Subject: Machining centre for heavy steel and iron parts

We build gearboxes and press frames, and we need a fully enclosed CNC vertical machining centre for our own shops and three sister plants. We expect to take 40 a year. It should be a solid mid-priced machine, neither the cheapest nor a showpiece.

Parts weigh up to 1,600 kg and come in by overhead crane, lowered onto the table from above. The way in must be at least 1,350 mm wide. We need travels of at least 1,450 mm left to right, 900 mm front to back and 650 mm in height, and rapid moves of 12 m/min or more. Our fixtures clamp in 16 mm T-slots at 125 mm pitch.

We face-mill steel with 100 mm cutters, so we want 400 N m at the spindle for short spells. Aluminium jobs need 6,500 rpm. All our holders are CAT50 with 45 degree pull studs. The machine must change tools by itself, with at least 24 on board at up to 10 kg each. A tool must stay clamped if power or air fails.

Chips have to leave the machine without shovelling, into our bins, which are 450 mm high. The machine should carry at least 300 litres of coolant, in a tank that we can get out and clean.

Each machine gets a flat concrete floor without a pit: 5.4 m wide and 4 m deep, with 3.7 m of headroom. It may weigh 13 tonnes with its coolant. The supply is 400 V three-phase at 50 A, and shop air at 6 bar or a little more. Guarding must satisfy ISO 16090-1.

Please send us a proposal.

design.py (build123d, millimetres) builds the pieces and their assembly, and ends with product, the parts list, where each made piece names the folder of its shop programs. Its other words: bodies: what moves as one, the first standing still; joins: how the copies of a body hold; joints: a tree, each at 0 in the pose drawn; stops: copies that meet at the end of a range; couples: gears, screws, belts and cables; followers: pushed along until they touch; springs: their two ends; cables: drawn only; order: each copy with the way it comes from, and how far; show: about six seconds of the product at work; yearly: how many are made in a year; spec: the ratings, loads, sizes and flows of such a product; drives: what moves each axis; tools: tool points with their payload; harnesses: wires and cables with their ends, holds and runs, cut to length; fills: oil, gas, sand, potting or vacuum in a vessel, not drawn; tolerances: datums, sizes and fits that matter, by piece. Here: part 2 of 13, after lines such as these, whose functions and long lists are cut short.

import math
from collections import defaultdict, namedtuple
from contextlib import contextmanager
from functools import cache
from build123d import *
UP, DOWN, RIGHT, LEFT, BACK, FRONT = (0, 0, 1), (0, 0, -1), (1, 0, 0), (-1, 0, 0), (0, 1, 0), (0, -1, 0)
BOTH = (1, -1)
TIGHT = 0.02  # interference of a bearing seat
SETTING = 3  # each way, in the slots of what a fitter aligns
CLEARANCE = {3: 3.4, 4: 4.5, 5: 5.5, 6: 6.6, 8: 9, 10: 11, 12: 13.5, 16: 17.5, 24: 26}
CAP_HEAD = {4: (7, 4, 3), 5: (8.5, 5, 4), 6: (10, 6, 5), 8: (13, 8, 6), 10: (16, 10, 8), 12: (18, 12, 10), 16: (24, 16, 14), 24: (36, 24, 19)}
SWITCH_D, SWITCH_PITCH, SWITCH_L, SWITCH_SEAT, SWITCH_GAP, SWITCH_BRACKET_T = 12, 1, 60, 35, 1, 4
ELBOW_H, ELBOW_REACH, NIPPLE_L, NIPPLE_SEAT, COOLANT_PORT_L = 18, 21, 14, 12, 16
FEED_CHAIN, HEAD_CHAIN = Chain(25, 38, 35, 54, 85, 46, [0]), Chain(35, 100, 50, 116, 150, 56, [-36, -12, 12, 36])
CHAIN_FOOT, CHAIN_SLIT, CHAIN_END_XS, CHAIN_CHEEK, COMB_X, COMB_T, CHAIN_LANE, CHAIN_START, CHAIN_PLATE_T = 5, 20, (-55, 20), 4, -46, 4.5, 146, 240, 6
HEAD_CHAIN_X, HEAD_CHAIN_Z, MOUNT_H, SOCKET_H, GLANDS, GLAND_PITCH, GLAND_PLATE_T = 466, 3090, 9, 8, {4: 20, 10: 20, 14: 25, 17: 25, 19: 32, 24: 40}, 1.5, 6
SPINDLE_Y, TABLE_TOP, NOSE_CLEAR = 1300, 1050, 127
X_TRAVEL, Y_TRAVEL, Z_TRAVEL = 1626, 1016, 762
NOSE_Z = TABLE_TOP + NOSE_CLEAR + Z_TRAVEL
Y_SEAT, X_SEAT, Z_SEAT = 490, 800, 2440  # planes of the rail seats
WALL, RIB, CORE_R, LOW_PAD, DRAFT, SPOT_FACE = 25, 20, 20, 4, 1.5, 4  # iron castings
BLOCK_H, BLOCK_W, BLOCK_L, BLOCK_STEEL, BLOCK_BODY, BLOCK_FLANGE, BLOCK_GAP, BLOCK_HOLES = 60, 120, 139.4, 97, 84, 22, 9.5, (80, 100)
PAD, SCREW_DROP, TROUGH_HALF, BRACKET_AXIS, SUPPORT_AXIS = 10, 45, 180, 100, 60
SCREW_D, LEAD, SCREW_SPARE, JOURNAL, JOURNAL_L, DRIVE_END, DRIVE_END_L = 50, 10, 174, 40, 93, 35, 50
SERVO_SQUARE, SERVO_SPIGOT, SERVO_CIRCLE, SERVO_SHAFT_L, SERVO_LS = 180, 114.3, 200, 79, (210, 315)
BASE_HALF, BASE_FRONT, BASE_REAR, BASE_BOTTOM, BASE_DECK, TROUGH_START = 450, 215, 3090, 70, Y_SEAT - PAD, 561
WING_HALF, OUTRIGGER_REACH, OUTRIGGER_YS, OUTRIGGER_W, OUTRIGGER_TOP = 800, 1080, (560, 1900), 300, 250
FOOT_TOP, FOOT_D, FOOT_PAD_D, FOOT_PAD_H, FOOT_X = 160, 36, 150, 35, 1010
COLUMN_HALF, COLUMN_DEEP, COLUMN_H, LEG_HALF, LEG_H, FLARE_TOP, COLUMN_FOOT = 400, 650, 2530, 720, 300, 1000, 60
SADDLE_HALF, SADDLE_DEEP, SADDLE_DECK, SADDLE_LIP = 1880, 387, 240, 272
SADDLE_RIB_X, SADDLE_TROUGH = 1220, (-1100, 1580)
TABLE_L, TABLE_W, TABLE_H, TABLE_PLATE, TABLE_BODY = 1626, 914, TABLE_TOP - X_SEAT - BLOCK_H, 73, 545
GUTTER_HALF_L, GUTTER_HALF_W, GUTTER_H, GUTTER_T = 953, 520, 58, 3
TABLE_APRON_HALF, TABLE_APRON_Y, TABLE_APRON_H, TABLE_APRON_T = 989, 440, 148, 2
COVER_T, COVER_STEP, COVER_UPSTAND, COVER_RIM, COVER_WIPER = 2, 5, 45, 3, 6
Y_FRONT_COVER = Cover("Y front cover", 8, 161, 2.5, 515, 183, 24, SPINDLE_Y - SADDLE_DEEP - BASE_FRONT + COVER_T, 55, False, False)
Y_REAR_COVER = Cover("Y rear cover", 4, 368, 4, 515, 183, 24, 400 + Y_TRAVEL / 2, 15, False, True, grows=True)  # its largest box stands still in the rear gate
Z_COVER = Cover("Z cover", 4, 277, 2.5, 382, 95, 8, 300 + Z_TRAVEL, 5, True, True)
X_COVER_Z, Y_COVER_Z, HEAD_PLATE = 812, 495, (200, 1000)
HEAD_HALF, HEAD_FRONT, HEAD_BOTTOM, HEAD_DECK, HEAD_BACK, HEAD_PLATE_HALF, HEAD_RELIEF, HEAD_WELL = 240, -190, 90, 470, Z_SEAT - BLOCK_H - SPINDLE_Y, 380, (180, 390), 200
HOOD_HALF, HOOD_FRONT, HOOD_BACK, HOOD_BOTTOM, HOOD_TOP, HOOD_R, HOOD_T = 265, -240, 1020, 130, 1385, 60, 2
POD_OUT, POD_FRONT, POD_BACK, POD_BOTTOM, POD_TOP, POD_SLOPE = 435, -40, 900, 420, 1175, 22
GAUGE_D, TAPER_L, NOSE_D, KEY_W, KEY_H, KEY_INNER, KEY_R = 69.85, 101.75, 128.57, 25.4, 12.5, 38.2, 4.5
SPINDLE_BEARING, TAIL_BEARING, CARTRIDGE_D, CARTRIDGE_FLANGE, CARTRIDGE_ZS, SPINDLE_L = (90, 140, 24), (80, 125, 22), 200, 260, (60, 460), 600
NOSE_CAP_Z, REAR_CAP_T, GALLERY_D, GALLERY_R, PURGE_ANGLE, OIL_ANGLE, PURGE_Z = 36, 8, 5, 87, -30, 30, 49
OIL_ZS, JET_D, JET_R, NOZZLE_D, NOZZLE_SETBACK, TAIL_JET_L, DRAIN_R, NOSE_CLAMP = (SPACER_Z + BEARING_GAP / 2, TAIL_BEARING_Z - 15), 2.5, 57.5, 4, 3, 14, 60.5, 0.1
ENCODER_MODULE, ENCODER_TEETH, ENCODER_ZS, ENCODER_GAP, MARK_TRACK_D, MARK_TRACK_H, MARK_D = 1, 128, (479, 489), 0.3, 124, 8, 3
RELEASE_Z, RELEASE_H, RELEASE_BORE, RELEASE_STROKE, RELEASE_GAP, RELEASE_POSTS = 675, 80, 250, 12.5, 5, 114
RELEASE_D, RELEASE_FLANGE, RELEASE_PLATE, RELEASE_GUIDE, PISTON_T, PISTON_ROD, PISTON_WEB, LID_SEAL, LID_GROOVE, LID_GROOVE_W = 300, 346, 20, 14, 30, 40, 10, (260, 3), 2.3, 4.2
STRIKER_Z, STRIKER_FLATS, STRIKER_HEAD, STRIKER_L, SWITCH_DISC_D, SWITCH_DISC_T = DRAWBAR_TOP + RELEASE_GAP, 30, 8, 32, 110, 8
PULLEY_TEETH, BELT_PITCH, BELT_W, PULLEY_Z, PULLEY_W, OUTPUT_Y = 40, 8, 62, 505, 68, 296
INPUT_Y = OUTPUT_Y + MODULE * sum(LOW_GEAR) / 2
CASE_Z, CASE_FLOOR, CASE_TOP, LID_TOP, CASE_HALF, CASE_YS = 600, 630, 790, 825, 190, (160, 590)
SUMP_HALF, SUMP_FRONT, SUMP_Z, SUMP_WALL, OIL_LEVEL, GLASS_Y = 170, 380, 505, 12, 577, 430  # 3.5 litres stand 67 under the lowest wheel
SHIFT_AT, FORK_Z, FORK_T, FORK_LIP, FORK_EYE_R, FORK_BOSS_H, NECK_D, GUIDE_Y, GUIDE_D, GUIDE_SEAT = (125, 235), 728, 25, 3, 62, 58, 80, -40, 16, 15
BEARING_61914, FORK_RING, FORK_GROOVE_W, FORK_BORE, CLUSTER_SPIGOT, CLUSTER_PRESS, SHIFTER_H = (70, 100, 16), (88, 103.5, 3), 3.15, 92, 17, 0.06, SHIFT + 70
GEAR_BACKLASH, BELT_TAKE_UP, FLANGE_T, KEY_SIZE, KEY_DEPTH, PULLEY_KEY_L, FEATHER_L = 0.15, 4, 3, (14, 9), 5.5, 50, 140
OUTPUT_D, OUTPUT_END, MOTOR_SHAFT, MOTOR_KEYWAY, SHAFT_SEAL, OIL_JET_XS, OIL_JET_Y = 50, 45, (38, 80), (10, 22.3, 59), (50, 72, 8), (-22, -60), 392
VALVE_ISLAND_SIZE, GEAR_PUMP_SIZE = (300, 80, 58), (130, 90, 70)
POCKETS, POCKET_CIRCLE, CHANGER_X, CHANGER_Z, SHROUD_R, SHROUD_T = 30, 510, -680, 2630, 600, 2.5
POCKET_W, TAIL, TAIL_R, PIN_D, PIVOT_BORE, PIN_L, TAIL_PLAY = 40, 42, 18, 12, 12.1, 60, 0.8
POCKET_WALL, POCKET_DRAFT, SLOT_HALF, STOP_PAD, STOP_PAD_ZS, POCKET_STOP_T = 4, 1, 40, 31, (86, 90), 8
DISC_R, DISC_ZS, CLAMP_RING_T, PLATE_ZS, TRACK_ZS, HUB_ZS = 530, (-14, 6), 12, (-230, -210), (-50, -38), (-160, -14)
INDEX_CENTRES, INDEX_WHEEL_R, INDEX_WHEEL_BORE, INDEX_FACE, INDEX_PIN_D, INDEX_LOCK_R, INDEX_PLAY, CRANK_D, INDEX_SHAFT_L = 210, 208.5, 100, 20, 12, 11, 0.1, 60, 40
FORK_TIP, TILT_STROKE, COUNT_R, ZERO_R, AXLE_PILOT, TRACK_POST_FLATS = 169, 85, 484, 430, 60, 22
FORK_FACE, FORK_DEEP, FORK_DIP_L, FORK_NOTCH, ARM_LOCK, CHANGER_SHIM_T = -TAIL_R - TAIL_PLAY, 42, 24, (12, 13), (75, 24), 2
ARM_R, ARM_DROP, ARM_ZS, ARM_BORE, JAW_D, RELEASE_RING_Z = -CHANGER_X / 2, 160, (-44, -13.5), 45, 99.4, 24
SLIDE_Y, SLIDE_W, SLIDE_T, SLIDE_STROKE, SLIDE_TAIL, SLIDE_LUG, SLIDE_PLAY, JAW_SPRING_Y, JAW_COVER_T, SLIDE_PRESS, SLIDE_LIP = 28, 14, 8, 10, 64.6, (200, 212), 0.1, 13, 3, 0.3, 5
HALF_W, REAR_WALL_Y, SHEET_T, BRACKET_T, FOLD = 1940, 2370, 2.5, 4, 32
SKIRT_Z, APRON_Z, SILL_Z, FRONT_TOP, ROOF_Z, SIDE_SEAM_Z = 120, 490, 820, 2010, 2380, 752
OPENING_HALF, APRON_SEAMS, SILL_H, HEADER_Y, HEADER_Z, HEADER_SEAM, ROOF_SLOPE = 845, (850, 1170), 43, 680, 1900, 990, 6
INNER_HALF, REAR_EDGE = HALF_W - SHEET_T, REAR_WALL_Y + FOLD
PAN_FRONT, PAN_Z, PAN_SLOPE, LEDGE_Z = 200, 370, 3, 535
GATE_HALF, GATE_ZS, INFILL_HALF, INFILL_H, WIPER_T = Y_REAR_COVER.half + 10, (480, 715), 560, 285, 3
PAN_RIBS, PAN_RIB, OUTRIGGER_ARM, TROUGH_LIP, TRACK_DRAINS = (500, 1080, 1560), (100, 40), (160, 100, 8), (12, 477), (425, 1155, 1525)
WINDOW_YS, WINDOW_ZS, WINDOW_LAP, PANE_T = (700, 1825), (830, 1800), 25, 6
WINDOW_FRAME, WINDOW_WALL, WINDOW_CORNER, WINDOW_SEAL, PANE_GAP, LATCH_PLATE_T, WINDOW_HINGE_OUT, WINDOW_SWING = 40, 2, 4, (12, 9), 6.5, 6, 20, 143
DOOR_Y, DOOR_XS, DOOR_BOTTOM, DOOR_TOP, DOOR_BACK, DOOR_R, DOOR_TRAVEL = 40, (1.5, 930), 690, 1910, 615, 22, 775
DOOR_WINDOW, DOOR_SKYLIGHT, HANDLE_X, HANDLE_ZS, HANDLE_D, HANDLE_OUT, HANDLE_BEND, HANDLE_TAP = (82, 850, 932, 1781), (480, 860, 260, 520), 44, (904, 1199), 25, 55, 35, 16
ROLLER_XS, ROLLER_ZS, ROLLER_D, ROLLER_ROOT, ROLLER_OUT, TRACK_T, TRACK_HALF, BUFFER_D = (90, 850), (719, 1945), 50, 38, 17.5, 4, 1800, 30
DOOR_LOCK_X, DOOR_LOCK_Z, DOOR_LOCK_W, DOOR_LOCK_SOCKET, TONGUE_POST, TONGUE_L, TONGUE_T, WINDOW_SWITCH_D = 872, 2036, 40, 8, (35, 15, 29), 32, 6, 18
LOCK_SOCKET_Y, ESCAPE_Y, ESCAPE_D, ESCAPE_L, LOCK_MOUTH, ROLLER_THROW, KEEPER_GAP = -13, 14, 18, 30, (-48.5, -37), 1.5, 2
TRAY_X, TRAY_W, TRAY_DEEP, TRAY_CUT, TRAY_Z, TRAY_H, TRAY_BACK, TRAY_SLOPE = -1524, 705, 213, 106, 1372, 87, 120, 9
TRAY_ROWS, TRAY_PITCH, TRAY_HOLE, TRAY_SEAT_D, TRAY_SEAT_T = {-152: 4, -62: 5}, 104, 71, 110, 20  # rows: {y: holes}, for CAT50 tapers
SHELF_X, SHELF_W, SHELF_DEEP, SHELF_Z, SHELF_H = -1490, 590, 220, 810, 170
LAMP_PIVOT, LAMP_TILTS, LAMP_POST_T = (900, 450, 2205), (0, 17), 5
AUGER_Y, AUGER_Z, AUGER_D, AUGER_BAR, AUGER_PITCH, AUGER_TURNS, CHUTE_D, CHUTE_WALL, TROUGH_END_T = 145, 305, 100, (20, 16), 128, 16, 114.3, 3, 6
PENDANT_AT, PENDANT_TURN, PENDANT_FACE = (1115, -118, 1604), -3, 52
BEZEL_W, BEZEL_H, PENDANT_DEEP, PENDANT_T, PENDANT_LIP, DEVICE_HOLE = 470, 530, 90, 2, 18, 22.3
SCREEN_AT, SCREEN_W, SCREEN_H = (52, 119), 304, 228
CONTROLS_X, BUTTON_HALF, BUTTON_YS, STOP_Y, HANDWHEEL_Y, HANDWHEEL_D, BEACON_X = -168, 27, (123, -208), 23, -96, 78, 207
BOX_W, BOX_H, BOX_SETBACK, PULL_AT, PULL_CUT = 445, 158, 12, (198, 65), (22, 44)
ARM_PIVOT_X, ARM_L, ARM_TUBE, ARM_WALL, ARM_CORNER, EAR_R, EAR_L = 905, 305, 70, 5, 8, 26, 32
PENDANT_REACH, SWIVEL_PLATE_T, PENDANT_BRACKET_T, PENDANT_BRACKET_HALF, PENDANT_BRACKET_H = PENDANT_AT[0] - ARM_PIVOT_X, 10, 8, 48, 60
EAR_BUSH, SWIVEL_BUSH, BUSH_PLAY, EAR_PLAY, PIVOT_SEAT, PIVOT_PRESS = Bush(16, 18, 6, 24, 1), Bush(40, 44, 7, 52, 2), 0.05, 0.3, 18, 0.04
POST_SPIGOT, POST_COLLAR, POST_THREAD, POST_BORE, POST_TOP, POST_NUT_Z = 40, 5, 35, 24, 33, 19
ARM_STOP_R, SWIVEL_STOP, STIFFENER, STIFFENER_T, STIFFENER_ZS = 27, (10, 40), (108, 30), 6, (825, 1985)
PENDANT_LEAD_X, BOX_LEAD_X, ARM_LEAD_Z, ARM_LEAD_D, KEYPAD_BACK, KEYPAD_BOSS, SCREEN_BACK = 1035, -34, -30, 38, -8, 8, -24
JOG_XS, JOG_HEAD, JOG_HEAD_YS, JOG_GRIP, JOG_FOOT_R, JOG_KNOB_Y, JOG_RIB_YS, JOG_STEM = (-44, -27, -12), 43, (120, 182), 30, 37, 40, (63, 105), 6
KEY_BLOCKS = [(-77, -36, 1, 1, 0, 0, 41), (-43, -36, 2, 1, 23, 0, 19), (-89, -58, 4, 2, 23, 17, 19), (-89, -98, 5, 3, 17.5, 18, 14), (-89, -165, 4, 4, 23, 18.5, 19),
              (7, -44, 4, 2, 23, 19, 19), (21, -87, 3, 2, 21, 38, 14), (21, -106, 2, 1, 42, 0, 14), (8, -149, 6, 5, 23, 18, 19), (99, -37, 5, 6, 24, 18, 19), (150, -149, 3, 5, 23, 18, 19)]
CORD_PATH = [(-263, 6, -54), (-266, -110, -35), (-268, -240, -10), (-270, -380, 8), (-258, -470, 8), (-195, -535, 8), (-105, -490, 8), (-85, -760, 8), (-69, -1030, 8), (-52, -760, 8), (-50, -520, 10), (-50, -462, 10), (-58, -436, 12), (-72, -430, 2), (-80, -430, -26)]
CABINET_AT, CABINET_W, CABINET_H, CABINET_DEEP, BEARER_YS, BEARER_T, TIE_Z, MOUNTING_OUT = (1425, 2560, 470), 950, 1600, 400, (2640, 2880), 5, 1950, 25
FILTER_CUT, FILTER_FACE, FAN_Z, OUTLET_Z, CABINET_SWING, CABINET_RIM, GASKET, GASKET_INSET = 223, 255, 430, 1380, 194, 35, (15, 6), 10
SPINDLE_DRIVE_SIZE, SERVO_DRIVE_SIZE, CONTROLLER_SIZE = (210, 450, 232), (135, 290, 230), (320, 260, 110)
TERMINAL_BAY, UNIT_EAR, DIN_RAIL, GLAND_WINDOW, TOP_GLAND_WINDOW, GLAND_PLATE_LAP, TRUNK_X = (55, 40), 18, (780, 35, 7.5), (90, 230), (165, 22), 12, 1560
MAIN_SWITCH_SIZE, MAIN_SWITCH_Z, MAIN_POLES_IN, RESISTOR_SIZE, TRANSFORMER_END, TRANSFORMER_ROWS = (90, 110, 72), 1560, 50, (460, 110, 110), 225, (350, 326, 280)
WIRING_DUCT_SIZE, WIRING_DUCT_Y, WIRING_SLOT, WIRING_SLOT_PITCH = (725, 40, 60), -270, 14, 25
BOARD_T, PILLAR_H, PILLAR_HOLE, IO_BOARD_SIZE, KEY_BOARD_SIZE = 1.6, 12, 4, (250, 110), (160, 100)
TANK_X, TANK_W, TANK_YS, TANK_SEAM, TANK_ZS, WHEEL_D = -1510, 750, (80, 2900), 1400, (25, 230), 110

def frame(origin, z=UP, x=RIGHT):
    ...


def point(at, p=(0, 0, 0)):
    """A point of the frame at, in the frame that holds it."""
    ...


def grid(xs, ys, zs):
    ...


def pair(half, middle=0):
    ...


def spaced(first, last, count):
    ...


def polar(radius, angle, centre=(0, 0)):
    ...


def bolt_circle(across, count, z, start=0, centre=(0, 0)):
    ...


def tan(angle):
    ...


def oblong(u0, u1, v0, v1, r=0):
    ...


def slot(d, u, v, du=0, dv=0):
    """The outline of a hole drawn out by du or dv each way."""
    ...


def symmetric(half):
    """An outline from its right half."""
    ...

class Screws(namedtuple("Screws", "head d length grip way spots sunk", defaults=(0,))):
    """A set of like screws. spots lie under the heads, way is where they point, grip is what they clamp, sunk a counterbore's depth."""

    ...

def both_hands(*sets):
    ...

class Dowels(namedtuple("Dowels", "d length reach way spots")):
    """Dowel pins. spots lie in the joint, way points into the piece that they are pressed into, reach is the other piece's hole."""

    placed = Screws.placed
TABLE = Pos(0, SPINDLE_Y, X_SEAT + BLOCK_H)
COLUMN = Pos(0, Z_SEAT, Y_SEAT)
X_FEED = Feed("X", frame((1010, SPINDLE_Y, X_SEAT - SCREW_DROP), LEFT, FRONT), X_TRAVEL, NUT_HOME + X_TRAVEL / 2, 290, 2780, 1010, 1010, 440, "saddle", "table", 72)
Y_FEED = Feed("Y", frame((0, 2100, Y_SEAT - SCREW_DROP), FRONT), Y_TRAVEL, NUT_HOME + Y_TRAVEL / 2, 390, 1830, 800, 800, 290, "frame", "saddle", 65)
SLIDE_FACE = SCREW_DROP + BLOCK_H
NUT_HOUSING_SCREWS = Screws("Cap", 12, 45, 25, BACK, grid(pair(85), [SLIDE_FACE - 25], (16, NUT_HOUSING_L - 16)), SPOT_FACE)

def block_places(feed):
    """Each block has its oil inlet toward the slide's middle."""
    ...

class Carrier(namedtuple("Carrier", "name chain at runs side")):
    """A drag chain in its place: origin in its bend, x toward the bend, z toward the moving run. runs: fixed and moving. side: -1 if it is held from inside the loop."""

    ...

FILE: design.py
def feed_carrier(feed):
    """It lies beside the screw, between the trough's floor and the slide."""
    run = math.ceil(feed.travel / 4 / FEED_CHAIN.pitch) * FEED_CHAIN.pitch
    return Carrier(feed.name, FEED_CHAIN, feed.at * frame((CHAIN_LANE, (SLIDE_FACE - BRACKET_AXIS - PAD) / 2, feed.nut + CHAIN_START + run), BACK, UP), (run, run), 1)


def servo_sockets(length):
    """For power, encoder and, on the long motor, brake."""
    return [((SERVO_SQUARE / 2 + SOCKET_H, y, z), RIGHT) for y, z in ((25, -length / 2), (-25, 45 - length), (25, 100 - length))][:3 if length > SERVO_LS[0] else 2]


def block_screws(grip):
    return Screws("Cap", 12, grip + 20, grip, DOWN, grid(pair(BLOCK_HOLES[0] / 2), pair(BLOCK_HOLES[1] / 2), [BLOCK_H + grip]))


def slide_screws(feed, grip):
    """What holds a slide to its four blocks and its nut housing."""
    return [*(block_screws(grip).placed(at) for at in block_places(feed)), NUT_HOUSING_SCREWS.placed(feed.at * Pos(0, 0, feed.nut))]


def support_screws(feed):
    return Screws("Cap", 16, 120, 90, FRONT, grid(pair(65), [90 - SUPPORT_AXIS], [feed.travel + SCREW_SPARE + 17.5])).placed(feed.at)


def cover_screws(cover):
    """At the slide and at the fixed end. A cover's x runs from the slide's face, its z up from its open side."""
    if cover.ears:
        near = [Screws("Button", 6, 16, COVER_T, (0, -side, 0), [(-12, side * cover.half, cover.side - 14)]) for side in BOTH]
    else:
        near = [Screws("Button", 6, 16, COVER_T, LEFT, [(COVER_T, y, cover.side + cover.rise * (1 - abs(y) / cover.half) + 22) for y in (-365, -225, 225, 365)])]
    if cover.foot:
        return near, Screws("Button", 6, 16, COVER_T, DOWN, grid([cover.span + 18], pair(260), [COVER_T - cover.drop]))
    return near, Screws("Button", 6, 16, COVER_T, LEFT, grid([cover.span], pair(260), [12 - cover.drop]))


X_COVERS = [frame((side * TABLE_BODY, SPINDLE_Y, X_COVER_Z), UP, (side, 0, 0)) for side in BOTH]
Y_COVERS = [(Y_FRONT_COVER, frame((0, SPINDLE_Y - SADDLE_DEEP, Y_COVER_Z), UP, FRONT)), (Y_REAR_COVER, frame((0, SPINDLE_Y + SADDLE_DEEP, Y_COVER_Z), UP, BACK))]
Z_COVER_AT = frame((0, Z_SEAT + PAD - Z_COVER.drop, NOSE_Z + HEAD_PLATE[0]), FRONT, DOWN)
SADDLE_GRIP, TABLE_GRIP, HEAD_GRIP = 30, 25, 40
SADDLE_EYES = grid(pair(SADDLE_RIB_X + RIB / 2), pair(218), [SADDLE_DECK])
COLUMN_SCREWS = Screws("Cap", 24, 100, COLUMN_FOOT - 2, DOWN, grid(pair(760), spaced(70, 590, 5), [COLUMN_FOOT - 2]), SPOT_FACE).placed(COLUMN)
COLUMN_DOWELS = Dowels(16, 60, COLUMN_FOOT + 1, DOWN, grid(pair(760), [135], [0])).placed(COLUMN)
GUTTER_AT = TABLE * frame((0, 0, TABLE_H - TABLE_PLATE - GUTTER_T), DOWN)
TABLE_APRONS = [TABLE * Rot(0, 0, turn) * Pos(0, -TABLE_APRON_Y, TABLE_H - TABLE_PLATE - GUTTER_T) for turn in (0, 180)]
GUTTER_SCREWS = Screws("Button", 6, 16, GUTTER_T, DOWN, grid(spaced(-760, 760, 3), pair(448), [0])).placed(GUTTER_AT)
TABLE_APRON_SCREWS = Screws("Button", 6, 16, TABLE_APRON_T, BACK, grid((-TABLE_BODY + 12.5, 0, TABLE_BODY - 12.5), [0], [-22]))

OUTPUT, INPUT, SHIFTER = Pos(0, OUTPUT_Y, 0), Pos(0, INPUT_Y, 0), Pos(*SHIFT_AT, LID_TOP)
GEAR_CASE, GEAR_LID, RELEASE = Pos(0, OUTPUT_Y, CASE_Z), Pos(0, OUTPUT_Y, CASE_TOP), Pos(0, 0, RELEASE_Z)
CARTRIDGE_SCREWS = Screws("Cap", 12, 50, 30, UP, bolt_circle(230, 8, HEAD_BOTTOM - 30, 22.5))
NOSE_CAP_SCREWS = Screws("Cap", 8, 30, 15, UP, bolt_circle(170, 6, 45), 9)
REAR_CAP_SCREWS = Screws("Cap", 6, 20, REAR_CAP_T, DOWN, bolt_circle(141, 4, CARTRIDGE_ZS[1] + REAR_CAP_T, 45))
ENCODER_HEAD = Pos(0, -ENCODER_MODULE * (ENCODER_TEETH / 2 + 1) - ENCODER_GAP, HEAD_DECK)
ENCODER_SCREWS = Screws("Cap", 6, 20, 8, DOWN, grid(pair(24), [-50], [8]))
GALLERIES = [Rot(0, 0, angle) * Pos(GALLERY_R, 0, CARTRIDGE_ZS[1]) * Rot(0, 0, -angle) for angle in (PURGE_ANGLE, OIL_ANGLE)]
CROSS_HOLES = [Rot(0, 0, angle) * frame((CARTRIDGE_D / 2, 0, z), RIGHT, UP) for angle, z in ((PURGE_ANGLE, PURGE_Z), *((OIL_ANGLE, z) for z in OIL_ZS))]
TAIL_JET = Rot(0, 0, OIL_ANGLE) * frame((65, 0, OIL_ZS[1]), (-1, 0, 1), BACK)
ELBOW_MOUTH = ((ELBOW_REACH, 0, ELBOW_H), RIGHT)
DRIVE_KEY_SCREWS = Screws("Cap", 10, 25, 2 * KEY_H - 11, UP, grid(pair(50), [0], [11 - KEY_H]), 11)
CASE_SCREWS = Screws("Cap", 12, 50, 30, DOWN, grid(pair(220), (200, 375, 550), [CASE_FLOOR]))
CASE_SLOTS = [slot(CLEARANCE[12], x, y - OUTPUT_Y, dv=BELT_TAKE_UP) for x, y, _ in CASE_SCREWS.spots]
GEAR_LID_SCREWS = Screws("Cap", 8, 40, 25, DOWN, grid(pair(CASE_HALF - 12), (200, 375, 550), [LID_TOP - 10]), 10)
SPINDLE_MOTOR_SCREWS = Screws("Cap", 12, 40, 20, DOWN, bolt_circle(265, 4, LID_TOP + 20, 45, (0, INPUT_Y)))
SHIFTER_SCREWS = Screws("Cap", 6, 20, 10, DOWN, grid([0], pair(34), [10]))
SHIFTER_PORTS = [((23 + NIPPLE_L, 0, z), RIGHT) for z in (35, SHIFTER_H - 15)]
GEAR_LID_DOWELS = Dowels(10, 40, LID_TOP - CASE_TOP, DOWN, [(side * (CASE_HALF - 12), y, CASE_TOP) for side, y in zip(BOTH, (470, 280))])
FORK = frame((*SHIFT_AT, FORK_Z), UP, (-SHIFT_AT[0], OUTPUT_Y - SHIFT_AT[1], 0))
FORK_GUIDE = Pos(*point(FORK, (0, GUIDE_Y, 0))[:2], CASE_FLOOR - GUIDE_SEAT)
CASE_REAR, CASE_SIDE, SUMP_SIDE = CASE_YS[1] + LOW_PAD, CASE_HALF + LOW_PAD, -SUMP_HALF - LOW_PAD
OIL_DRAIN, OIL_SUCTION, GEAR_PUMP = (frame((x, CASE_REAR, z), BACK, way) for x, z, way in ((122, SUMP_Z + SUMP_WALL + 10, LEFT), (85, SUMP_Z + SUMP_WALL + 15, UP), (-75, 725, LEFT)))
SIGHT_GLASS, VALVE_ISLAND = frame((SUMP_SIDE, GLASS_Y, OIL_LEVEL), LEFT, BACK), frame((CASE_SIDE, 375, 735), RIGHT, BACK)
OIL_FEED, BREATHER = frame((-CASE_HALF, OIL_JET_Y, (CASE_TOP + LID_TOP) / 2), LEFT, BACK), Pos(-120, 215, LID_TOP)
GEAR_PUMP_SCREWS, VALVE_ISLAND_SCREWS = (Screws("Cap", 6, 16, 6, DOWN, [(side * (size[0] / 2 + 10), side * (size[1] / 2 - 12), 6) for side in BOTH]) for size in (GEAR_PUMP_SIZE, VALVE_ISLAND_SIZE))
GEAR_PUMP_PORTS = [((side * (GEAR_PUMP_SIZE[0] / 2 + NIPPLE_L), 0, 35), (side, 0, 0)) for side in (-1, 1)]
VALVE_PORTS = {name: ((x, VALVE_ISLAND_SIZE[1] / 2 + NIPPLE_L, 30), BACK) for name, x in (("release", -125), ("low gear", -65), ("high gear", -35), ("air", 90), ("oil", 125))}
VALVE_PORTS.update({name: ((-VALVE_ISLAND_SIZE[0] / 2 - NIPPLE_L, y, 30), LEFT) for name, y in (("purge", 22), ("oil and air", -2))})
RELEASE_SCREWS = Screws("Cap", 12, 40, RELEASE_PLATE, DOWN, grid(pair(RELEASE_POSTS), pair(RELEASE_POSTS), [RELEASE_Z + RELEASE_PLATE]))
RELEASE_LID, EXHAUST_VALVE = RELEASE * Pos(0, 0, RELEASE_H), RELEASE * Pos(0, 0, RELEASE_H + RELEASE_PLATE)
RELEASE_LID_SCREWS = Screws("Cap", 8, 40, RELEASE_PLATE, DOWN, bolt_circle(RELEASE_D - 18, 8, RELEASE_PLATE, 22.5)).placed(RELEASE_LID)
LID_GROOVE_D = LID_SEAL[0] + 2 * LID_SEAL[1] - 0.4
EXHAUST_INLET, RELEASE_VENTS = ((28 + NIPPLE_L, 0, 36), RIGHT), bolt_circle(190, 3, 0)
RELEASE_SWITCH_X = -SWITCH_DISC_D / 2 - SWITCH_GAP / 2
RELEASE_SWITCHES = [frame((RELEASE_SWITCH_X, y, STRIKER_Z + STRIKER_HEAD + SWITCH_DISC_T / 2 - drop), RIGHT, UP) for y, drop in zip(pair(10), (0, RELEASE_STROKE))]
RELEASE_BRACKET_SCREWS = Screws("Cap", 6, 16, SWITCH_BRACKET_T, UP, grid([-120], pair(30), [RELEASE_Z - SWITCH_BRACKET_T]))
HOOD_SCREWS = Screws("Button", 6, 16, HOOD_T, LEFT, grid([HOOD_HALF], (-110, 460, 860), [440]))
HOOD_LID = Pos(0, 0, HOOD_TOP)
HOOD_LID_SCREWS = Screws("Button", 5, 10, HOOD_T, LEFT, grid([HOOD_HALF], (-100, 900), [HOOD_TOP - 18]))
POD_SCREWS = Screws("Button", 5, 10, HOOD_T, LEFT, grid([HOOD_HALF + HOOD_T], (POD_FRONT + 60, POD_BACK - 60), (POD_BOTTOM - 16, POD_TOP + 16)))
NOZZLE = Pos(185, -60, HEAD_BOTTOM)
RELEASE_BUTTON, RELEASE_BUTTON_LEAD = frame((150, HOOD_FRONT, HOOD_BOTTOM + 60), FRONT), ((0, 10, -20), BACK)
NOZZLE_SCREWS = Screws("Cap", 6, 20, 10, UP, grid([0], pair(48), [-10]))

CHANGER = frame((CHANGER_X, SPINDLE_Y, CHANGER_Z), LEFT, DOWN)
POCKET_PLACES = [Rot(0, 0, 360 * k / POCKETS) * Pos(POCKET_CIRCLE, 0, 0) for k in range(POCKETS)]
PIN_SEAT = oblong(*pair(PIN_D / 2), *pair(PIN_L / 2 + 3), 3)
INDEXER = Pos(0, INDEX_CENTRES, PLATE_ZS[0])
TILTER = Pos(POCKET_CIRCLE + TAIL, 0, PLATE_ZS[1])
CAM_BOX = Pos(-ARM_R, SPINDLE_Y, NOSE_Z)
ARM = CAM_BOX * Rot(0, 0, -90)
CHANGER_MOUNT = Pos(-COLUMN_HALF, Z_SEAT, CHANGER_Z)
MOUNT_SEAT, MOUNT_SPOTS, MOUNT_PINS = -35, [(y, z) for y in (80, 260, 440) for z in (-40, 130)], [(170, -40), (350, 130)]
MOUNT_SCREWS = Screws("Cap", 16, 60, -MOUNT_SEAT - LOW_PAD, RIGHT, [(MOUNT_SEAT, *p) for p in MOUNT_SPOTS], SPOT_FACE).placed(CHANGER_MOUNT)
MOUNT_DOWELS = Dowels(16, 60, 40, RIGHT, [(-LOW_PAD, *p) for p in MOUNT_PINS]).placed(CHANGER_MOUNT)
# The changer is aligned to the spindle by its shim in x, and in y along its dowels by a pushing and a pulling screw
MOUNT_SLOTS, MOUNT_SEATS, MOUNT_PIN_SLOTS = ([slot(d, *p, du=SETTING) for p in spots] for d, spots in ((CLEARANCE[16], MOUNT_SPOTS), (CAP_HEAD[16][0] + 2, MOUNT_SPOTS), (MOUNT_DOWELS.d + TIGHT, MOUNT_PINS)))
JACK_L, JACK_X, JACK_ZS, JACK_LUG = 60, -22.5, (28, 62), (35, 8, 82)
JACK = CHANGER_MOUNT * frame((JACK_X, COLUMN_DEEP, JACK_ZS[0]), BACK)
PULL_SCREW = Screws("Cap", 12, JACK_L + 20, JACK_L, FRONT, [(JACK_X, COLUMN_DEEP, JACK_ZS[1])]).placed(CHANGER_MOUNT)
CAROUSEL_SWITCHES = [Pos(-r, 0, DISC_ZS[0] - SWITCH_GAP) * Rot(0, 0, 90) for r in (COUNT_R, ZERO_R)]
JAWS = [Rot(0, 0, turn) for turn in (0, 180)]
ARM_FIXTURE_HOLES = [point(jaw, (x, -28, ARM_ZS[0])) for jaw in JAWS for x in (110, 250)]
JAW_COVER_SCREWS = Screws("Button", 5, 10, JAW_COVER_T, DOWN, [(x, y, ARM_ZS[1] + JAW_COVER_T) for x, y in ((80, 8), (165, 43), (250, 8))])
AXLE_SCREWS = Screws("Cap", 16, 90, 70, UP, bolt_circle(160, 4, PLATE_ZS[0] - 50, 45), SPOT_FACE)
PLATE_SCREWS = Screws("Cap", 16, 70, 50, UP, grid((40, -130), [-430], [PLATE_ZS[0] - 50]), SPOT_FACE)
INDEX_WHEEL_SCREWS = Screws("Cap", 10, 30, INDEX_FACE - 11, UP, bolt_circle(142, 4, HUB_ZS[0] - INDEX_FACE + 11), 11)
DISC_SCREWS = Screws("Cap", 12, 40, 20, DOWN, bolt_circle(142, 4, DISC_ZS[1]))
CLAMP_RING_SCREWS = Screws("Cap", 8, 30, CLAMP_RING_T, DOWN, bolt_circle(2 * POCKET_CIRCLE - 40, POCKETS // 3, DISC_ZS[1] + CLAMP_RING_T, 180 / POCKETS))
TRACK_SCREWS = Screws("Cap", 8, 25, 12, DOWN, bolt_circle(2 * POCKET_CIRCLE - 10, 6, TRACK_ZS[1], 30))
INDEXER_SCREWS = Screws("Cap", 8, 25, 10, UP, grid((-50, 50), (-72, 105), [-10]))
TILTER_SCREWS = Screws("Cap", 10, 80, 64, DOWN, grid((-270, -160), pair(22), [64]))
TILT_SHOE_SCREWS = Screws("Cap", 10, 40, 25, LEFT, grid([-6], pair(14), [32]))
FORK_DIP = [(x, y, *r) for y, x, *r in symmetric([(40, 0), (40, FORK_FACE - 2.5), (15, FORK_FACE), (10, FORK_FACE), (4, FORK_FACE - 3, 6)])]
PLATE_FLAT = POCKET_CIRCLE + (sum(STOP_PAD_ZS) - POCKET_STOP_T) / 2
POCKET_STOP_SCREWS = Screws("Cap", 8, 25, POCKET_STOP_T, LEFT, grid([PLATE_FLAT + POCKET_STOP_T], pair(14), [sum(PLATE_ZS) / 2]))
CAM_BOX_SCREWS = Screws("Cap", 12, 40, 20, LEFT, grid([-90], (-122, 322), (290, 510)))
SHROUD_SCREWS = [Screws("Button", 6, 16, SHROUD_T, (*polar(-1, a), 0), [(*polar(SHROUD_R, a), sum(PLATE_ZS) / 2)]) for a in (20, 55, 150, 200, 240, 305, 340)]

# Right-hand panels; those on the left stand at other_hand()
FRONT_SKIRT, FRONT_PANEL = frame((0, 0, SKIRT_Z), FRONT), frame((OPENING_HALF, 0, SILL_Z), FRONT)
CENTRE_APRON, INNER_APRON, OUTER_APRON = (frame((x, 0, APRON_Z), FRONT) for x in (0, *APRON_SEAMS))
SIDE_SKIRT, LOWER_WALL, SIDE_WALL = (frame((HALF_W, 0, z), RIGHT, BACK) for z in (SKIRT_Z, APRON_Z, SIDE_SEAM_Z))
HEADER, REAR_WALL, INFILL = frame((0, HEADER_Y, HEADER_Z), FRONT), frame((0, REAR_WALL_Y, 0), FRONT), frame((0, REAR_WALL_Y - SHEET_T, GATE_ZS[1]), FRONT)
FRONT_ROOF, ROOF = Pos(OPENING_HALF, 0, FRONT_TOP - SHEET_T) * Rot(ROOF_SLOPE, 0, 0) * Pos(0, 0, SHEET_T), Pos(0, HEADER_Y, ROOF_Z)
PAN, LEDGE, SILL = Pos(BASE_HALF, PAN_FRONT, PAN_Z) * Rot(PAN_SLOPE, 0, 0), Pos(INNER_HALF, 0, LEDGE_Z), Pos(0, 0, SILL_Z)
PAN_PLUGS = [(FOOT_X - BASE_HALF, round((y - PAN_FRONT) / math.cos(math.radians(PAN_SLOPE))), 0) for y in OUTRIGGER_YS]
TROUGH, TROUGH_END = Pos(0, AUGER_Y, AUGER_Z), frame((HALF_W, AUGER_Y, AUGER_Z), RIGHT, BACK)
OUTRIGGER_ARMS = [frame((s * 720, y, OUTRIGGER_TOP), DOWN, (s, 0, 0)) for s in BOTH for y in OUTRIGGER_YS]
LOWER_TRACK, UPPER_TRACK = Pos(0, 0, APRON_Z + SHEET_T), Pos(0, HEADER_Y, ROLLER_ZS[1])
DOOR, DOOR_ROOF = Pos(0, DOOR_Y, 0), Pos(0, DOOR_Y, DOOR_TOP) * Rot(ROOF_SLOPE, 0, 0)
DOOR_PANE = frame((sum(DOOR_WINDOW[:2]) / 2, DOOR_Y + SHEET_T, sum(DOOR_WINDOW[2:]) / 2), BACK)
DOOR_PANE_HALVES = ((DOOR_WINDOW[1] - DOOR_WINDOW[0]) / 2, (DOOR_WINDOW[3] - DOOR_WINDOW[2]) / 2)
PANE_SCREWS = Screws("Button", 5, 8, SHEET_T, DOWN, [(i * (DOOR_PANE_HALVES[0] + 23), j * (DOOR_PANE_HALVES[1] + 23), PANE_T + SHEET_T) for i in (-1, 0, 1) for j in (-1, 0, 1) if i or j])
ROLLERS = [frame((x, y, z), BACK) for y, z in zip((DOOR_Y + SHEET_T, DOOR_BACK), ROLLER_ZS) for x in ROLLER_XS]
BUFFER_XS = (ROLLER_XS[0] - (ROLLER_D + BUFFER_D) / 2, ROLLER_XS[1] + DOOR_TRAVEL + (ROLLER_D + BUFFER_D) / 2)
WINDOW = frame((HALF_W + PANE_GAP + PANE_T, sum(WINDOW_YS) / 2, sum(WINDOW_ZS) / 2), RIGHT, BACK)
WINDOW_HALVES = ((WINDOW_YS[1] - WINDOW_YS[0]) / 2, (WINDOW_ZS[1] - WINDOW_ZS[0]) / 2)
LATCH_IN = 22  # from the opening's edge
WINDOW_LATCH = Pos(0, LATCH_IN - WINDOW_HALVES[1], LATCH_PLATE_T)
TRAY, SHELF = Pos(TRAY_X, 0, TRAY_Z) * Rot(TRAY_SLOPE, 0, 0), Pos(SHELF_X, 0, SHELF_Z)
TRAY_SPOTS = [(x, y, 0) for y, holes in TRAY_ROWS.items() for x in spaced(*pair((holes - 1) * TRAY_PITCH / 2), holes)]
LAMP_POST = Pos(LAMP_PIVOT[0], LAMP_PIVOT[1] - 5, point(FRONT_ROOF)[2] + (LAMP_PIVOT[1] - 5 - point(FRONT_ROOF)[1]) * tan(ROOF_SLOPE))
WORK_LIGHT, GUARD_BOX = (frame((x, HEADER_Y + SHEET_T, z), BACK) for x, z in ((420, 2040), (1660, 2160)))
DOOR_LOCK, LOCK_TONGUE = frame((DOOR_LOCK_X, HEADER_Y, DOOR_LOCK_Z), FRONT), DOOR_ROOF * Pos(DOOR_LOCK_X + (DOOR_LOCK_W + TONGUE_POST[0]) / 2 + 2, 548, 0)
WINDOW_SWITCH = frame((HALF_W, WINDOW_YS[0] + 50, WINDOW_ZS[1] + WINDOW_LAP - 1), RIGHT, BACK)
SEAM = 19  # from a fold's outer face to its screws


def panel_screws(way, spots, grip=SHEET_T):
    return Screws("Button", 6, 10 if grip < 5 else 16, grip, way, spots)


def side_screws(*places):
    return panel_screws(LEFT, [(HALF_W, y, z) for y, z in places])


def side_seams(*zs):
    return [(y, z) for y in (SEAM, REAR_WALL_Y + SEAM) for z in zs]


TROUGH_SCREWS = Screws("Button", 6, 16, SHEET_T, BACK, grid((-320, -100, 100, 320), [BASE_FRONT - SHEET_T], [348]))
TROUGH_END_SCREWS = Screws("Cap", 8, 20, 10 + SHEET_T, DOWN, grid(pair(52), (-48, 45), [10]))
ARM_ROOT_SCREWS = Screws("Cap", 16, 35, OUTRIGGER_ARM[2], UP, grid([40], pair(47), [-OUTRIGGER_ARM[2]]))  # beside the flanges; the arm bears on the casting's edge
ARM_END_SCREWS = Screws("Button", 8, 12, SHEET_T, LEFT, grid([HALF_W - 720], pair(35), [-50]))
PAN_SCREWS = Screws("Button", 6, 16, SHEET_T, LEFT, grid([SHEET_T], (110, 850, 1400, 2050), [-SEAM])).placed(PAN)
SIDE_SKIRT_SCREWS = side_screws(*side_seams(190, 420), *(point(PAN, (0, s, SEAM - SHEET_T))[1:] for s in (150, 860, 1570)))
LOWER_WALL_SCREWS = side_screws(*side_seams(620))
SIDE_WALL_SCREWS = side_screws(*side_seams(900, 1400, 1900), (REAR_WALL_Y + SEAM, 2300), (HEADER_Y + SEAM, 1960), (HEADER_Y + SEAM, 2300))
SIDE_SEAM_SCREWS = [panel_screws(DOWN, grid([HALF_W - SEAM], (300, 1200, 2100), [z + SHEET_T])) for z in (APRON_Z, SIDE_SEAM_Z)]
REAR_WALL_SCREWS = Screws("Button", 6, 16, SHEET_T, LEFT, grid([COLUMN_HALF + SHEET_T], [Z_SEAT + 30], (1650, 1970, 2290)))
INFILL_SCREWS = panel_screws(BACK, grid([INFILL_HALF - 20], [REAR_WALL_Y - SHEET_T], (770, 960)))
LOWER_TRACK_SCREWS = panel_screws(DOWN, grid((150, 700, 1010, 1300, 1750), [SEAM], [APRON_Z + SHEET_T + TRACK_T]), SHEET_T + TRACK_T)
APRON_SCREWS = panel_screws(LEFT, grid([x + SHEET_T for x in APRON_SEAMS], [SEAM], [760]))
SILL_SCREWS = panel_screws(DOWN, grid(spaced(-780, 780, 3), [SEAM], [SILL_Z]))
FRONT_PANEL_SCREWS = panel_screws(DOWN, grid((1000, 1400, 1800), [SEAM], [SILL_Z + SHEET_T]))
UPPER_TRACK_SCREWS = panel_screws(BACK, grid(spaced(-1750, 1750, 7), [HEADER_Y - TRACK_T - SHEET_T], [ROLLER_ZS[1] + 47]), SHEET_T + TRACK_T)

FRONT_ROOF_SCREWS = [panel_screws(DOWN, grid((80, 550, 1020), [SEAM], [0])).placed(FRONT_ROOF), side_screws(*(point(FRONT_ROOF, (0, s, -SEAM))[1:] for s in (120, 560))),
                     panel_screws(BACK, grid((1000, 1800), [HEADER_Y - SHEET_T], [2101]))]
ROOF_SCREWS = [panel_screws(DOWN, grid((1330, 1850), (HEADER_Y + SEAM, REAR_WALL_Y + SEAM), [ROOF_Z])), side_screws((1200, ROOF_Z - SEAM), (1900, ROOF_Z - SEAM))]
WIDE_ROOF_SCREWS = panel_screws(DOWN, grid([620], (HEADER_Y + SEAM, REAR_WALL_Y + SEAM), [ROOF_Z]))
ROLLER_SCREWS = Screws("Button", 8, 16, SHEET_T, UP, [(ROLLER_THROW, 0, -SHEET_T)])
HANDLE_SCREWS = Screws("Button", 8, 16, SHEET_T, FRONT, grid([HANDLE_X], [DOOR_Y + SHEET_T], HANDLE_ZS))
TRAY_SCREWS = panel_screws(BACK, [(TRAY_X + x, -SHEET_T, TRAY_Z - drop) for x, drop in ((-156, 40), (156, 40), (0, 100))])
SHELF_SCREWS = panel_screws(BACK, [(x, -SHEET_T, -drop) for x, drop in ((-240, 40), (240, 40), (0, 145))])
LAMP_POST_SCREWS = panel_screws(DOWN, grid([LAMP_PIVOT[0] - OPENING_HALF], (385, 415), [5]), 5).placed(FRONT_ROOF)
LAMP_SCREWS = Screws("Cap", 10, 16, 5, BACK, [(LAMP_PIVOT[0], LAMP_PIVOT[1] - 10, LAMP_PIVOT[2])])
WORK_LIGHT_SCREWS = panel_screws(DOWN, grid(pair(345), [0], [4]), 4)
DOOR_LOCK_SCREWS, GUARD_BOX_SCREWS = Screws("Button", 5, 10, SHEET_T, UP, grid(pair(15), [0], [-SHEET_T])), Screws("Button", 5, 8, 5.5, DOWN, grid(pair(72), [0], [5.5]))

SWIVEL = Pos(*PENDANT_AT) * Rot(0, 0, PENDANT_TURN)
PENDANT = SWIVEL * frame((0, -PENDANT_FACE, 0), FRONT)
BOX_TOP, BOX_FLOOR = -BEZEL_H / 2, -BEZEL_H / 2 - BOX_H
ARM_TOP = PENDANT_AT[2] + BOX_FLOOR - SWIVEL_PLATE_T - SWIVEL_BUSH.flange_t - POST_COLLAR
PENDANT_ARM, SWIVEL_PLATE = Pos(ARM_PIVOT_X, PENDANT_AT[1], ARM_TOP), SWIVEL * Pos(0, 0, BOX_FLOOR - SWIVEL_PLATE_T)
SWIVEL_POST, PANEL_STIFFENER = PENDANT_ARM * Pos(PENDANT_REACH, 0, 0), Pos(ARM_PIVOT_X, SHEET_T, 0)
EAR_BUSHES, SWIVEL_BUSHES = [PENDANT_ARM, PENDANT_ARM * frame((0, 0, -ARM_TUBE), DOWN)], [frame(point(SWIVEL_PLATE), DOWN), SWIVEL_PLATE * Pos(0, 0, SWIVEL_PLATE_T)]
# One pin in the swivel plate meets the arm's back at both ends of a quarter turn; a screw's head on the arm runs in a slot of the upper bracket
SWIVEL_STOP_AT = SWIVEL_POST * frame((*[(ARM_TUBE + SWIVEL_STOP[0]) / 2] * 2, point(SWIVEL_PLATE)[2] + SWIVEL_PLATE_T - ARM_TOP - 0.5), DOWN)
ARM_STOP_SCREW = Screws("Cap", 8, 10, 0, DOWN, [(ARM_STOP_R, 0, 0)])
PENDANT_BACK = frame((0, 0, -PENDANT_DEEP), DOWN, LEFT)
BEACON = frame((BEACON_X, BEZEL_H / 2, -28), BACK)
USB_SOCKET, USB_SOCKET_L = frame((BEZEL_W / 2, -32, -45), RIGHT, BACK), 25
CRADLE, FLAP = Pos(-BEZEL_W / 2, 13, -54), Pos(0, BOX_FLOOR + 1, 4 - BOX_SETBACK)
BUTTON_SPOTS = [[(x, y, 0) for y in BUTTON_YS] for x in pair(BUTTON_HALF, CONTROLS_X)]
KEYS = [(x + i * dx, y - j * dy, wide) for x, y, columns, rows, dx, dy, wide in KEY_BLOCKS for i in range(columns) for j in range(rows) if (x, y, i, j) != (-89, -165, 3, 2)]
BEZEL_SCREWS = Screws("Button", 4, 8, PENDANT_T, DOWN, [(x, y, 0) for i, x in enumerate(spaced(-226, 226, 4)) for j, y in enumerate(spaced(-256, 256, 4)) if i in (0, 3) or j in (0, 3)])
SCREEN_SCREWS = Screws("Button", 4, 8, PENDANT_T, DOWN, grid(pair(52, SCREEN_AT[0]), [-13], [0]))
PENDANT_BRACKET_SCREWS = Screws("Cap", 8, 20, PENDANT_BRACKET_T + SHEET_T, BACK, grid(pair(34), [-PENDANT_AT[1] - PENDANT_BRACKET_T], [PENDANT_BRACKET_H - 16]))
PENDANT_BRACKETS = [PENDANT_ARM * Pos(0, 0, z) for z in (EAR_BUSH.flange_t + EAR_PLAY, -ARM_TUBE - EAR_BUSH.flange_t - PENDANT_BRACKET_T)]
PIVOT_PINS = [PENDANT_BRACKETS[0] * Pos(0, 0, PENDANT_BRACKET_T), PENDANT_BRACKETS[1] * frame((0, 0, 0), DOWN)]
CRADLE_SCREWS = Screws("Button", 4, 8, PENDANT_T, RIGHT, grid([-PENDANT_T], (70, 150), [0]))
JOG_KNOB = frame((JOG_XS[0] - 6, JOG_KNOB_Y, 0), LEFT, UP)
KEY_BOARD, CORD_SOCKET = frame((20, -115, KEYPAD_BACK - KEYPAD_BOSS), DOWN, LEFT), frame((CORD_PATH[-1][0], BOX_FLOOR, CORD_PATH[-1][2]), FRONT)
KEY_BOARD_SCREWS = Screws("Button", 4, 8, BOARD_T, DOWN, grid(*(pair(size / 2 - 8) for size in KEY_BOARD_SIZE), [BOARD_T]))

CABINET = Pos(*CABINET_AT)
CABINET_ENDS = [CABINET * frame((0, CABINET_DEEP / 2, 0), DOWN), CABINET * Pos(0, CABINET_DEEP / 2, CABINET_H)]
CABINET_DOOR = CABINET * frame((0, CABINET_DEEP + 6.3, CABINET_H / 2), BACK, LEFT)
CABINET_LATCHES = [Pos(CABINET_W / 2 - 57, y, 0) * Rot(0, 0, 90) for y in pair(430)]
MOUNTING_PLATE = CABINET * frame((0, SHEET_T + MOUNTING_OUT, 1000), BACK, LEFT)
BEARERS, CABINET_TIE = [Pos(WING_HALF, y, CABINET_AT[2]) for y in BEARER_YS], Pos(COLUMN_HALF, sum(BEARER_YS) / 2, TIE_Z)
ELECTRONICS = [("Spindle drive", SPINDLE_DRIVE_SIZE, Pos(-270, 260, 0)), *(("Servo drive", SERVO_DRIVE_SIZE, Pos(x, 340, 0)) for x in (-40, 125, 290)), ("Controller", CONTROLLER_SIZE, Pos(200, -40, 0))]
FILTERS = [CABINET * frame((CABINET_W / 2, CABINET_DEEP / 2, z), RIGHT, BACK) for z in (FAN_Z, OUTLET_Z)]
TRANSFORMER = CABINET * Pos(-180, CABINET_DEEP / 2, SHEET_T)
TANK, TANK_LID = frame((TANK_X, sum(TANK_YS) / 2, TANK_ZS[0]), DOWN), Pos(TANK_X, REAR_WALL_Y + SHEET_T, TANK_ZS[1] + SHEET_T)
COOLANT_PUMP, LEVEL_SENSOR = TANK_LID * Pos(200, 300, 0), TANK_LID * Pos(310, 470, 0)
OIL_PUMP, AIR_UNIT = (frame((x, BASE_REAR, z), BACK, LEFT) for x, z in ((-200, 1380), (-280, 1800)))
BEARER_SCREWS = Screws("Cap", 12, 25, BEARER_T, LEFT, grid([BEARER_T], pair(25), [-30]))
CABINET_FOOT_SCREWS = Screws("Button", 8, 12, SHEET_T, DOWN, grid(pair(420, CABINET_AT[0]), BEARER_YS, [CABINET_AT[2] + SHEET_T]))
TRANSFORMER_SCREWS = Screws("Cap", 8, 20, 6 + SHEET_T, DOWN, grid(pair(150), pair(120), [6]))
TIE_SCREWS = [Screws("Cap", 8, 20, 4, LEFT, grid([4], pair(30), [-35])), panel_screws(RIGHT, grid([CABINET_AT[0] - CABINET_W / 2 - COLUMN_HALF - 4], pair(30), [-35]), 4)]
MOUNTING_SCREWS = panel_screws(DOWN, grid(pair(412), pair(480), [SHEET_T - MOUNTING_OUT])).placed(MOUNTING_PLATE)
TANK_LID_SCREWS = panel_screws(DOWN, grid([TANK_W / 2 - 15], [275], [0]))
TANK_CATCH_SCREWS = panel_screws(FRONT, grid(pair(300), [SHEET_T], [30])).placed(TANK_LID)
COOLANT_PUMP_SCREWS = Screws("Cap", 6, 16, 8, DOWN, bolt_circle(160, 3, 8, 60))
OIL_PUMP_SCREWS, AIR_UNIT_SCREWS = (Screws("Button", 6, 16, 4, DOWN, spots) for spots in (grid(pair(111), [0], [4]), grid([0], pair(50), [4])))
ON_BASE = [TROUGH_SCREWS, *both_hands(PAN_SCREWS), *(ARM_ROOT_SCREWS.placed(at) for at in OUTRIGGER_ARMS), *(BEARER_SCREWS.placed(at) for at in BEARERS)]
ON_COLUMN = [MOUNT_SCREWS, PULL_SCREW, *both_hands(REAR_WALL_SCREWS), TIE_SCREWS[0].placed(CABINET_TIE)]
EARTH_SCREW = Screws("Button", 8, 16, 1.2, FRONT, [(460, BASE_REAR + 1.2, 850)])
ON_COLUMN_BACK = [OIL_PUMP_SCREWS.placed(OIL_PUMP), AIR_UNIT_SCREWS.placed(AIR_UNIT)]
STARTER_RAIL, RAIL_SCREWS = Pos(0, -390, 0), Screws("Button", 5, 8, 1, DOWN, grid(pair(DIN_RAIL[0] / 2 - 20), [0], [1]))
ON_RAIL = [("Power supply", 225), ("Safety relay", 75), ("Motor starter", 25), ("Motor starter", -25), ("Motor starter", -75),
           ("Control breaker", -125), ("Motor breaker", -175), ("Earth block", -225), ("Contactor", -275), ("Contactor", -335), ("Motor starter", -376)]
STARTER_XS = dict(enumerate((x for name, x in ON_RAIL if name == "Motor starter"), 1))
SAFETY_LANE = dict(ON_RAIL)["Safety relay"]
WIRING_DUCT, WIRING_DUCT_SCREWS = Pos(0, WIRING_DUCT_Y, 0), Screws("Button", 5, 8, 2, DOWN, grid(pair(WIRING_DUCT_SIZE[0] / 2 + 10), [0], [2]))
IO_BOARD, IO_PILLARS = Pos(-100, -130, PILLAR_H), grid(spaced(-114, 114, 3), pair(35), [0])
MAIN_SWITCH = frame((CABINET_AT[0] + CABINET_W / 2, CABINET_AT[1] + CABINET_DEEP / 2, MAIN_SWITCH_Z), RIGHT, BACK)
MAIN_SWITCH_SCREWS = Screws("Button", 4, 8, 3, DOWN, grid([0], pair(MAIN_SWITCH_SIZE[1] / 2 + 7), [3]))
RESISTOR, RESISTOR_SCREWS = CABINET_ENDS[1] * Pos(-120, 115, 0), panel_screws(DOWN, grid(pair(RESISTOR_SIZE[0] / 2 + 12), [0], [2]), 2)

# The ways of cables and hoses
X_CARRIER, Y_CARRIER = feed_carrier(X_FEED), feed_carrier(Y_FEED)
CHAIN_DRIVER = frame((HEAD_CHAIN_X, SPINDLE_Y + HEAD_BACK - HEAD_GRIP, HEAD_CHAIN_Z), FRONT)
Z_CARRIER = Carrier("Z", HEAD_CHAIN, CHAIN_DRIVER * frame((0, HEAD_CHAIN.pitch, CHAIN_PLATE_T + CHAIN_FOOT + HEAD_CHAIN.high / 2 - HEAD_CHAIN.radius), UP, BACK), (math.ceil(Z_TRAVEL / 2 / HEAD_CHAIN.pitch + 1) * HEAD_CHAIN.pitch, HEAD_CHAIN.pitch), -1)
CHAIN_ANCHOR = Z_CARRIER.ends()[0]
CHAIN_DRIVER_SCREWS = Screws("Cap", 8, 20, CHAIN_PLATE_T, DOWN, grid((-160, -105), [-170], [CHAIN_PLATE_T])).placed(CHAIN_DRIVER)
CHAIN_ANCHOR_SCREWS = Screws("Cap", 8, 20, CHAIN_PLATE_T, FRONT, grid((-40, 5), [COLUMN_HALF - HEAD_CHAIN_X + CHAIN_PLATE_T], [-45])).placed(CHAIN_ANCHOR)
Y_TROUGH, X_TROUGH, COLUMN_TOP, CABINET_SIDE = Y_SEAT - SCREW_DROP - BRACKET_AXIS - PAD, X_SEAT - SCREW_DROP - BRACKET_AXIS - PAD, Y_SEAT + COLUMN_H, CABINET_AT[0] - CABINET_W / 2
CABLE_LANE = 155
MOTOR_Y, CONTROL_Y = (point(MOUNTING_PLATE)[1] + size[2] - TERMINAL_BAY[1] / 2 for size in (SERVO_DRIVE_SIZE, CONTROLLER_SIZE))
GLAND_PLATE = frame((CABINET_SIDE, (MOTOR_Y + CONTROL_Y) / 2, 1080), LEFT, FRONT)
CABINET_GLANDS = {f"{name} gland": (bundle, frame((CABINET_SIDE - GLAND_PLATE_T, y, z), LEFT, UP)) for name, bundle, y, z in (
    ("Z", 19, MOTOR_Y, 1280), ("Y", 17, MOTOR_Y, 1230), ("X", 17, MOTOR_Y, 1180), ("spindle", 24, MOTOR_Y, 1120), ("signal", 14, CONTROL_Y, 1160), ("changer", 19, CONTROL_Y, 880), ("pump", 17, MOTOR_Y, 930))}
TOP_GLAND_PLATE = CABINET_ENDS[1] * Pos((TRUNK_X + point(MAIN_SWITCH)[0] - MAIN_POLES_IN) / 2 - CABINET_AT[0], 0, 0)
TOP_GLANDS = {f"{name} gland": (bundle, Pos(x, *point(TOP_GLAND_PLATE, (0, 0, GLAND_PLATE_T))[1:])) for name, bundle, x in (("roof", 19, TRUNK_X), ("resistor", 10, 1740), ("mains", 17, point(MAIN_SWITCH)[0] - MAIN_POLES_IN))}
SADDLE_GLANDS = {"saddle gland": (17, Pos(CHAIN_LANE, SPINDLE_Y + CHAIN_LANE, X_TROUGH)), "oil gland": (4, Pos(-160, SPINDLE_Y + CHAIN_LANE, X_TROUGH))}
CABLE_BAR, CABLE_BAR_SCREWS = Pos(0, -90, 0), panel_screws(DOWN, grid(pair(383), [0], [4]), 4)
AUGER_LANE = (1850, OUTRIGGER_TOP - 13)

# Ducts under the roofs and behind the front panel: z out of the panel, y along the cables
Duct = namedtuple("Duct", "at length wide deep")
DUCTS = {"Roof duct": Duct(frame((TRUNK_X, 1600, ROOF_Z - SHEET_T), DOWN), 1300, 64, 40),
         "Front roof duct": Duct(FRONT_ROOF * frame((PENDANT_LEAD_X - OPENING_HALF, 345, -SHEET_T), DOWN), 420, 44, 26),
         "Panel duct": Duct(frame((PENDANT_LEAD_X, SHEET_T, 1550), BACK), 540, 44, 26)}
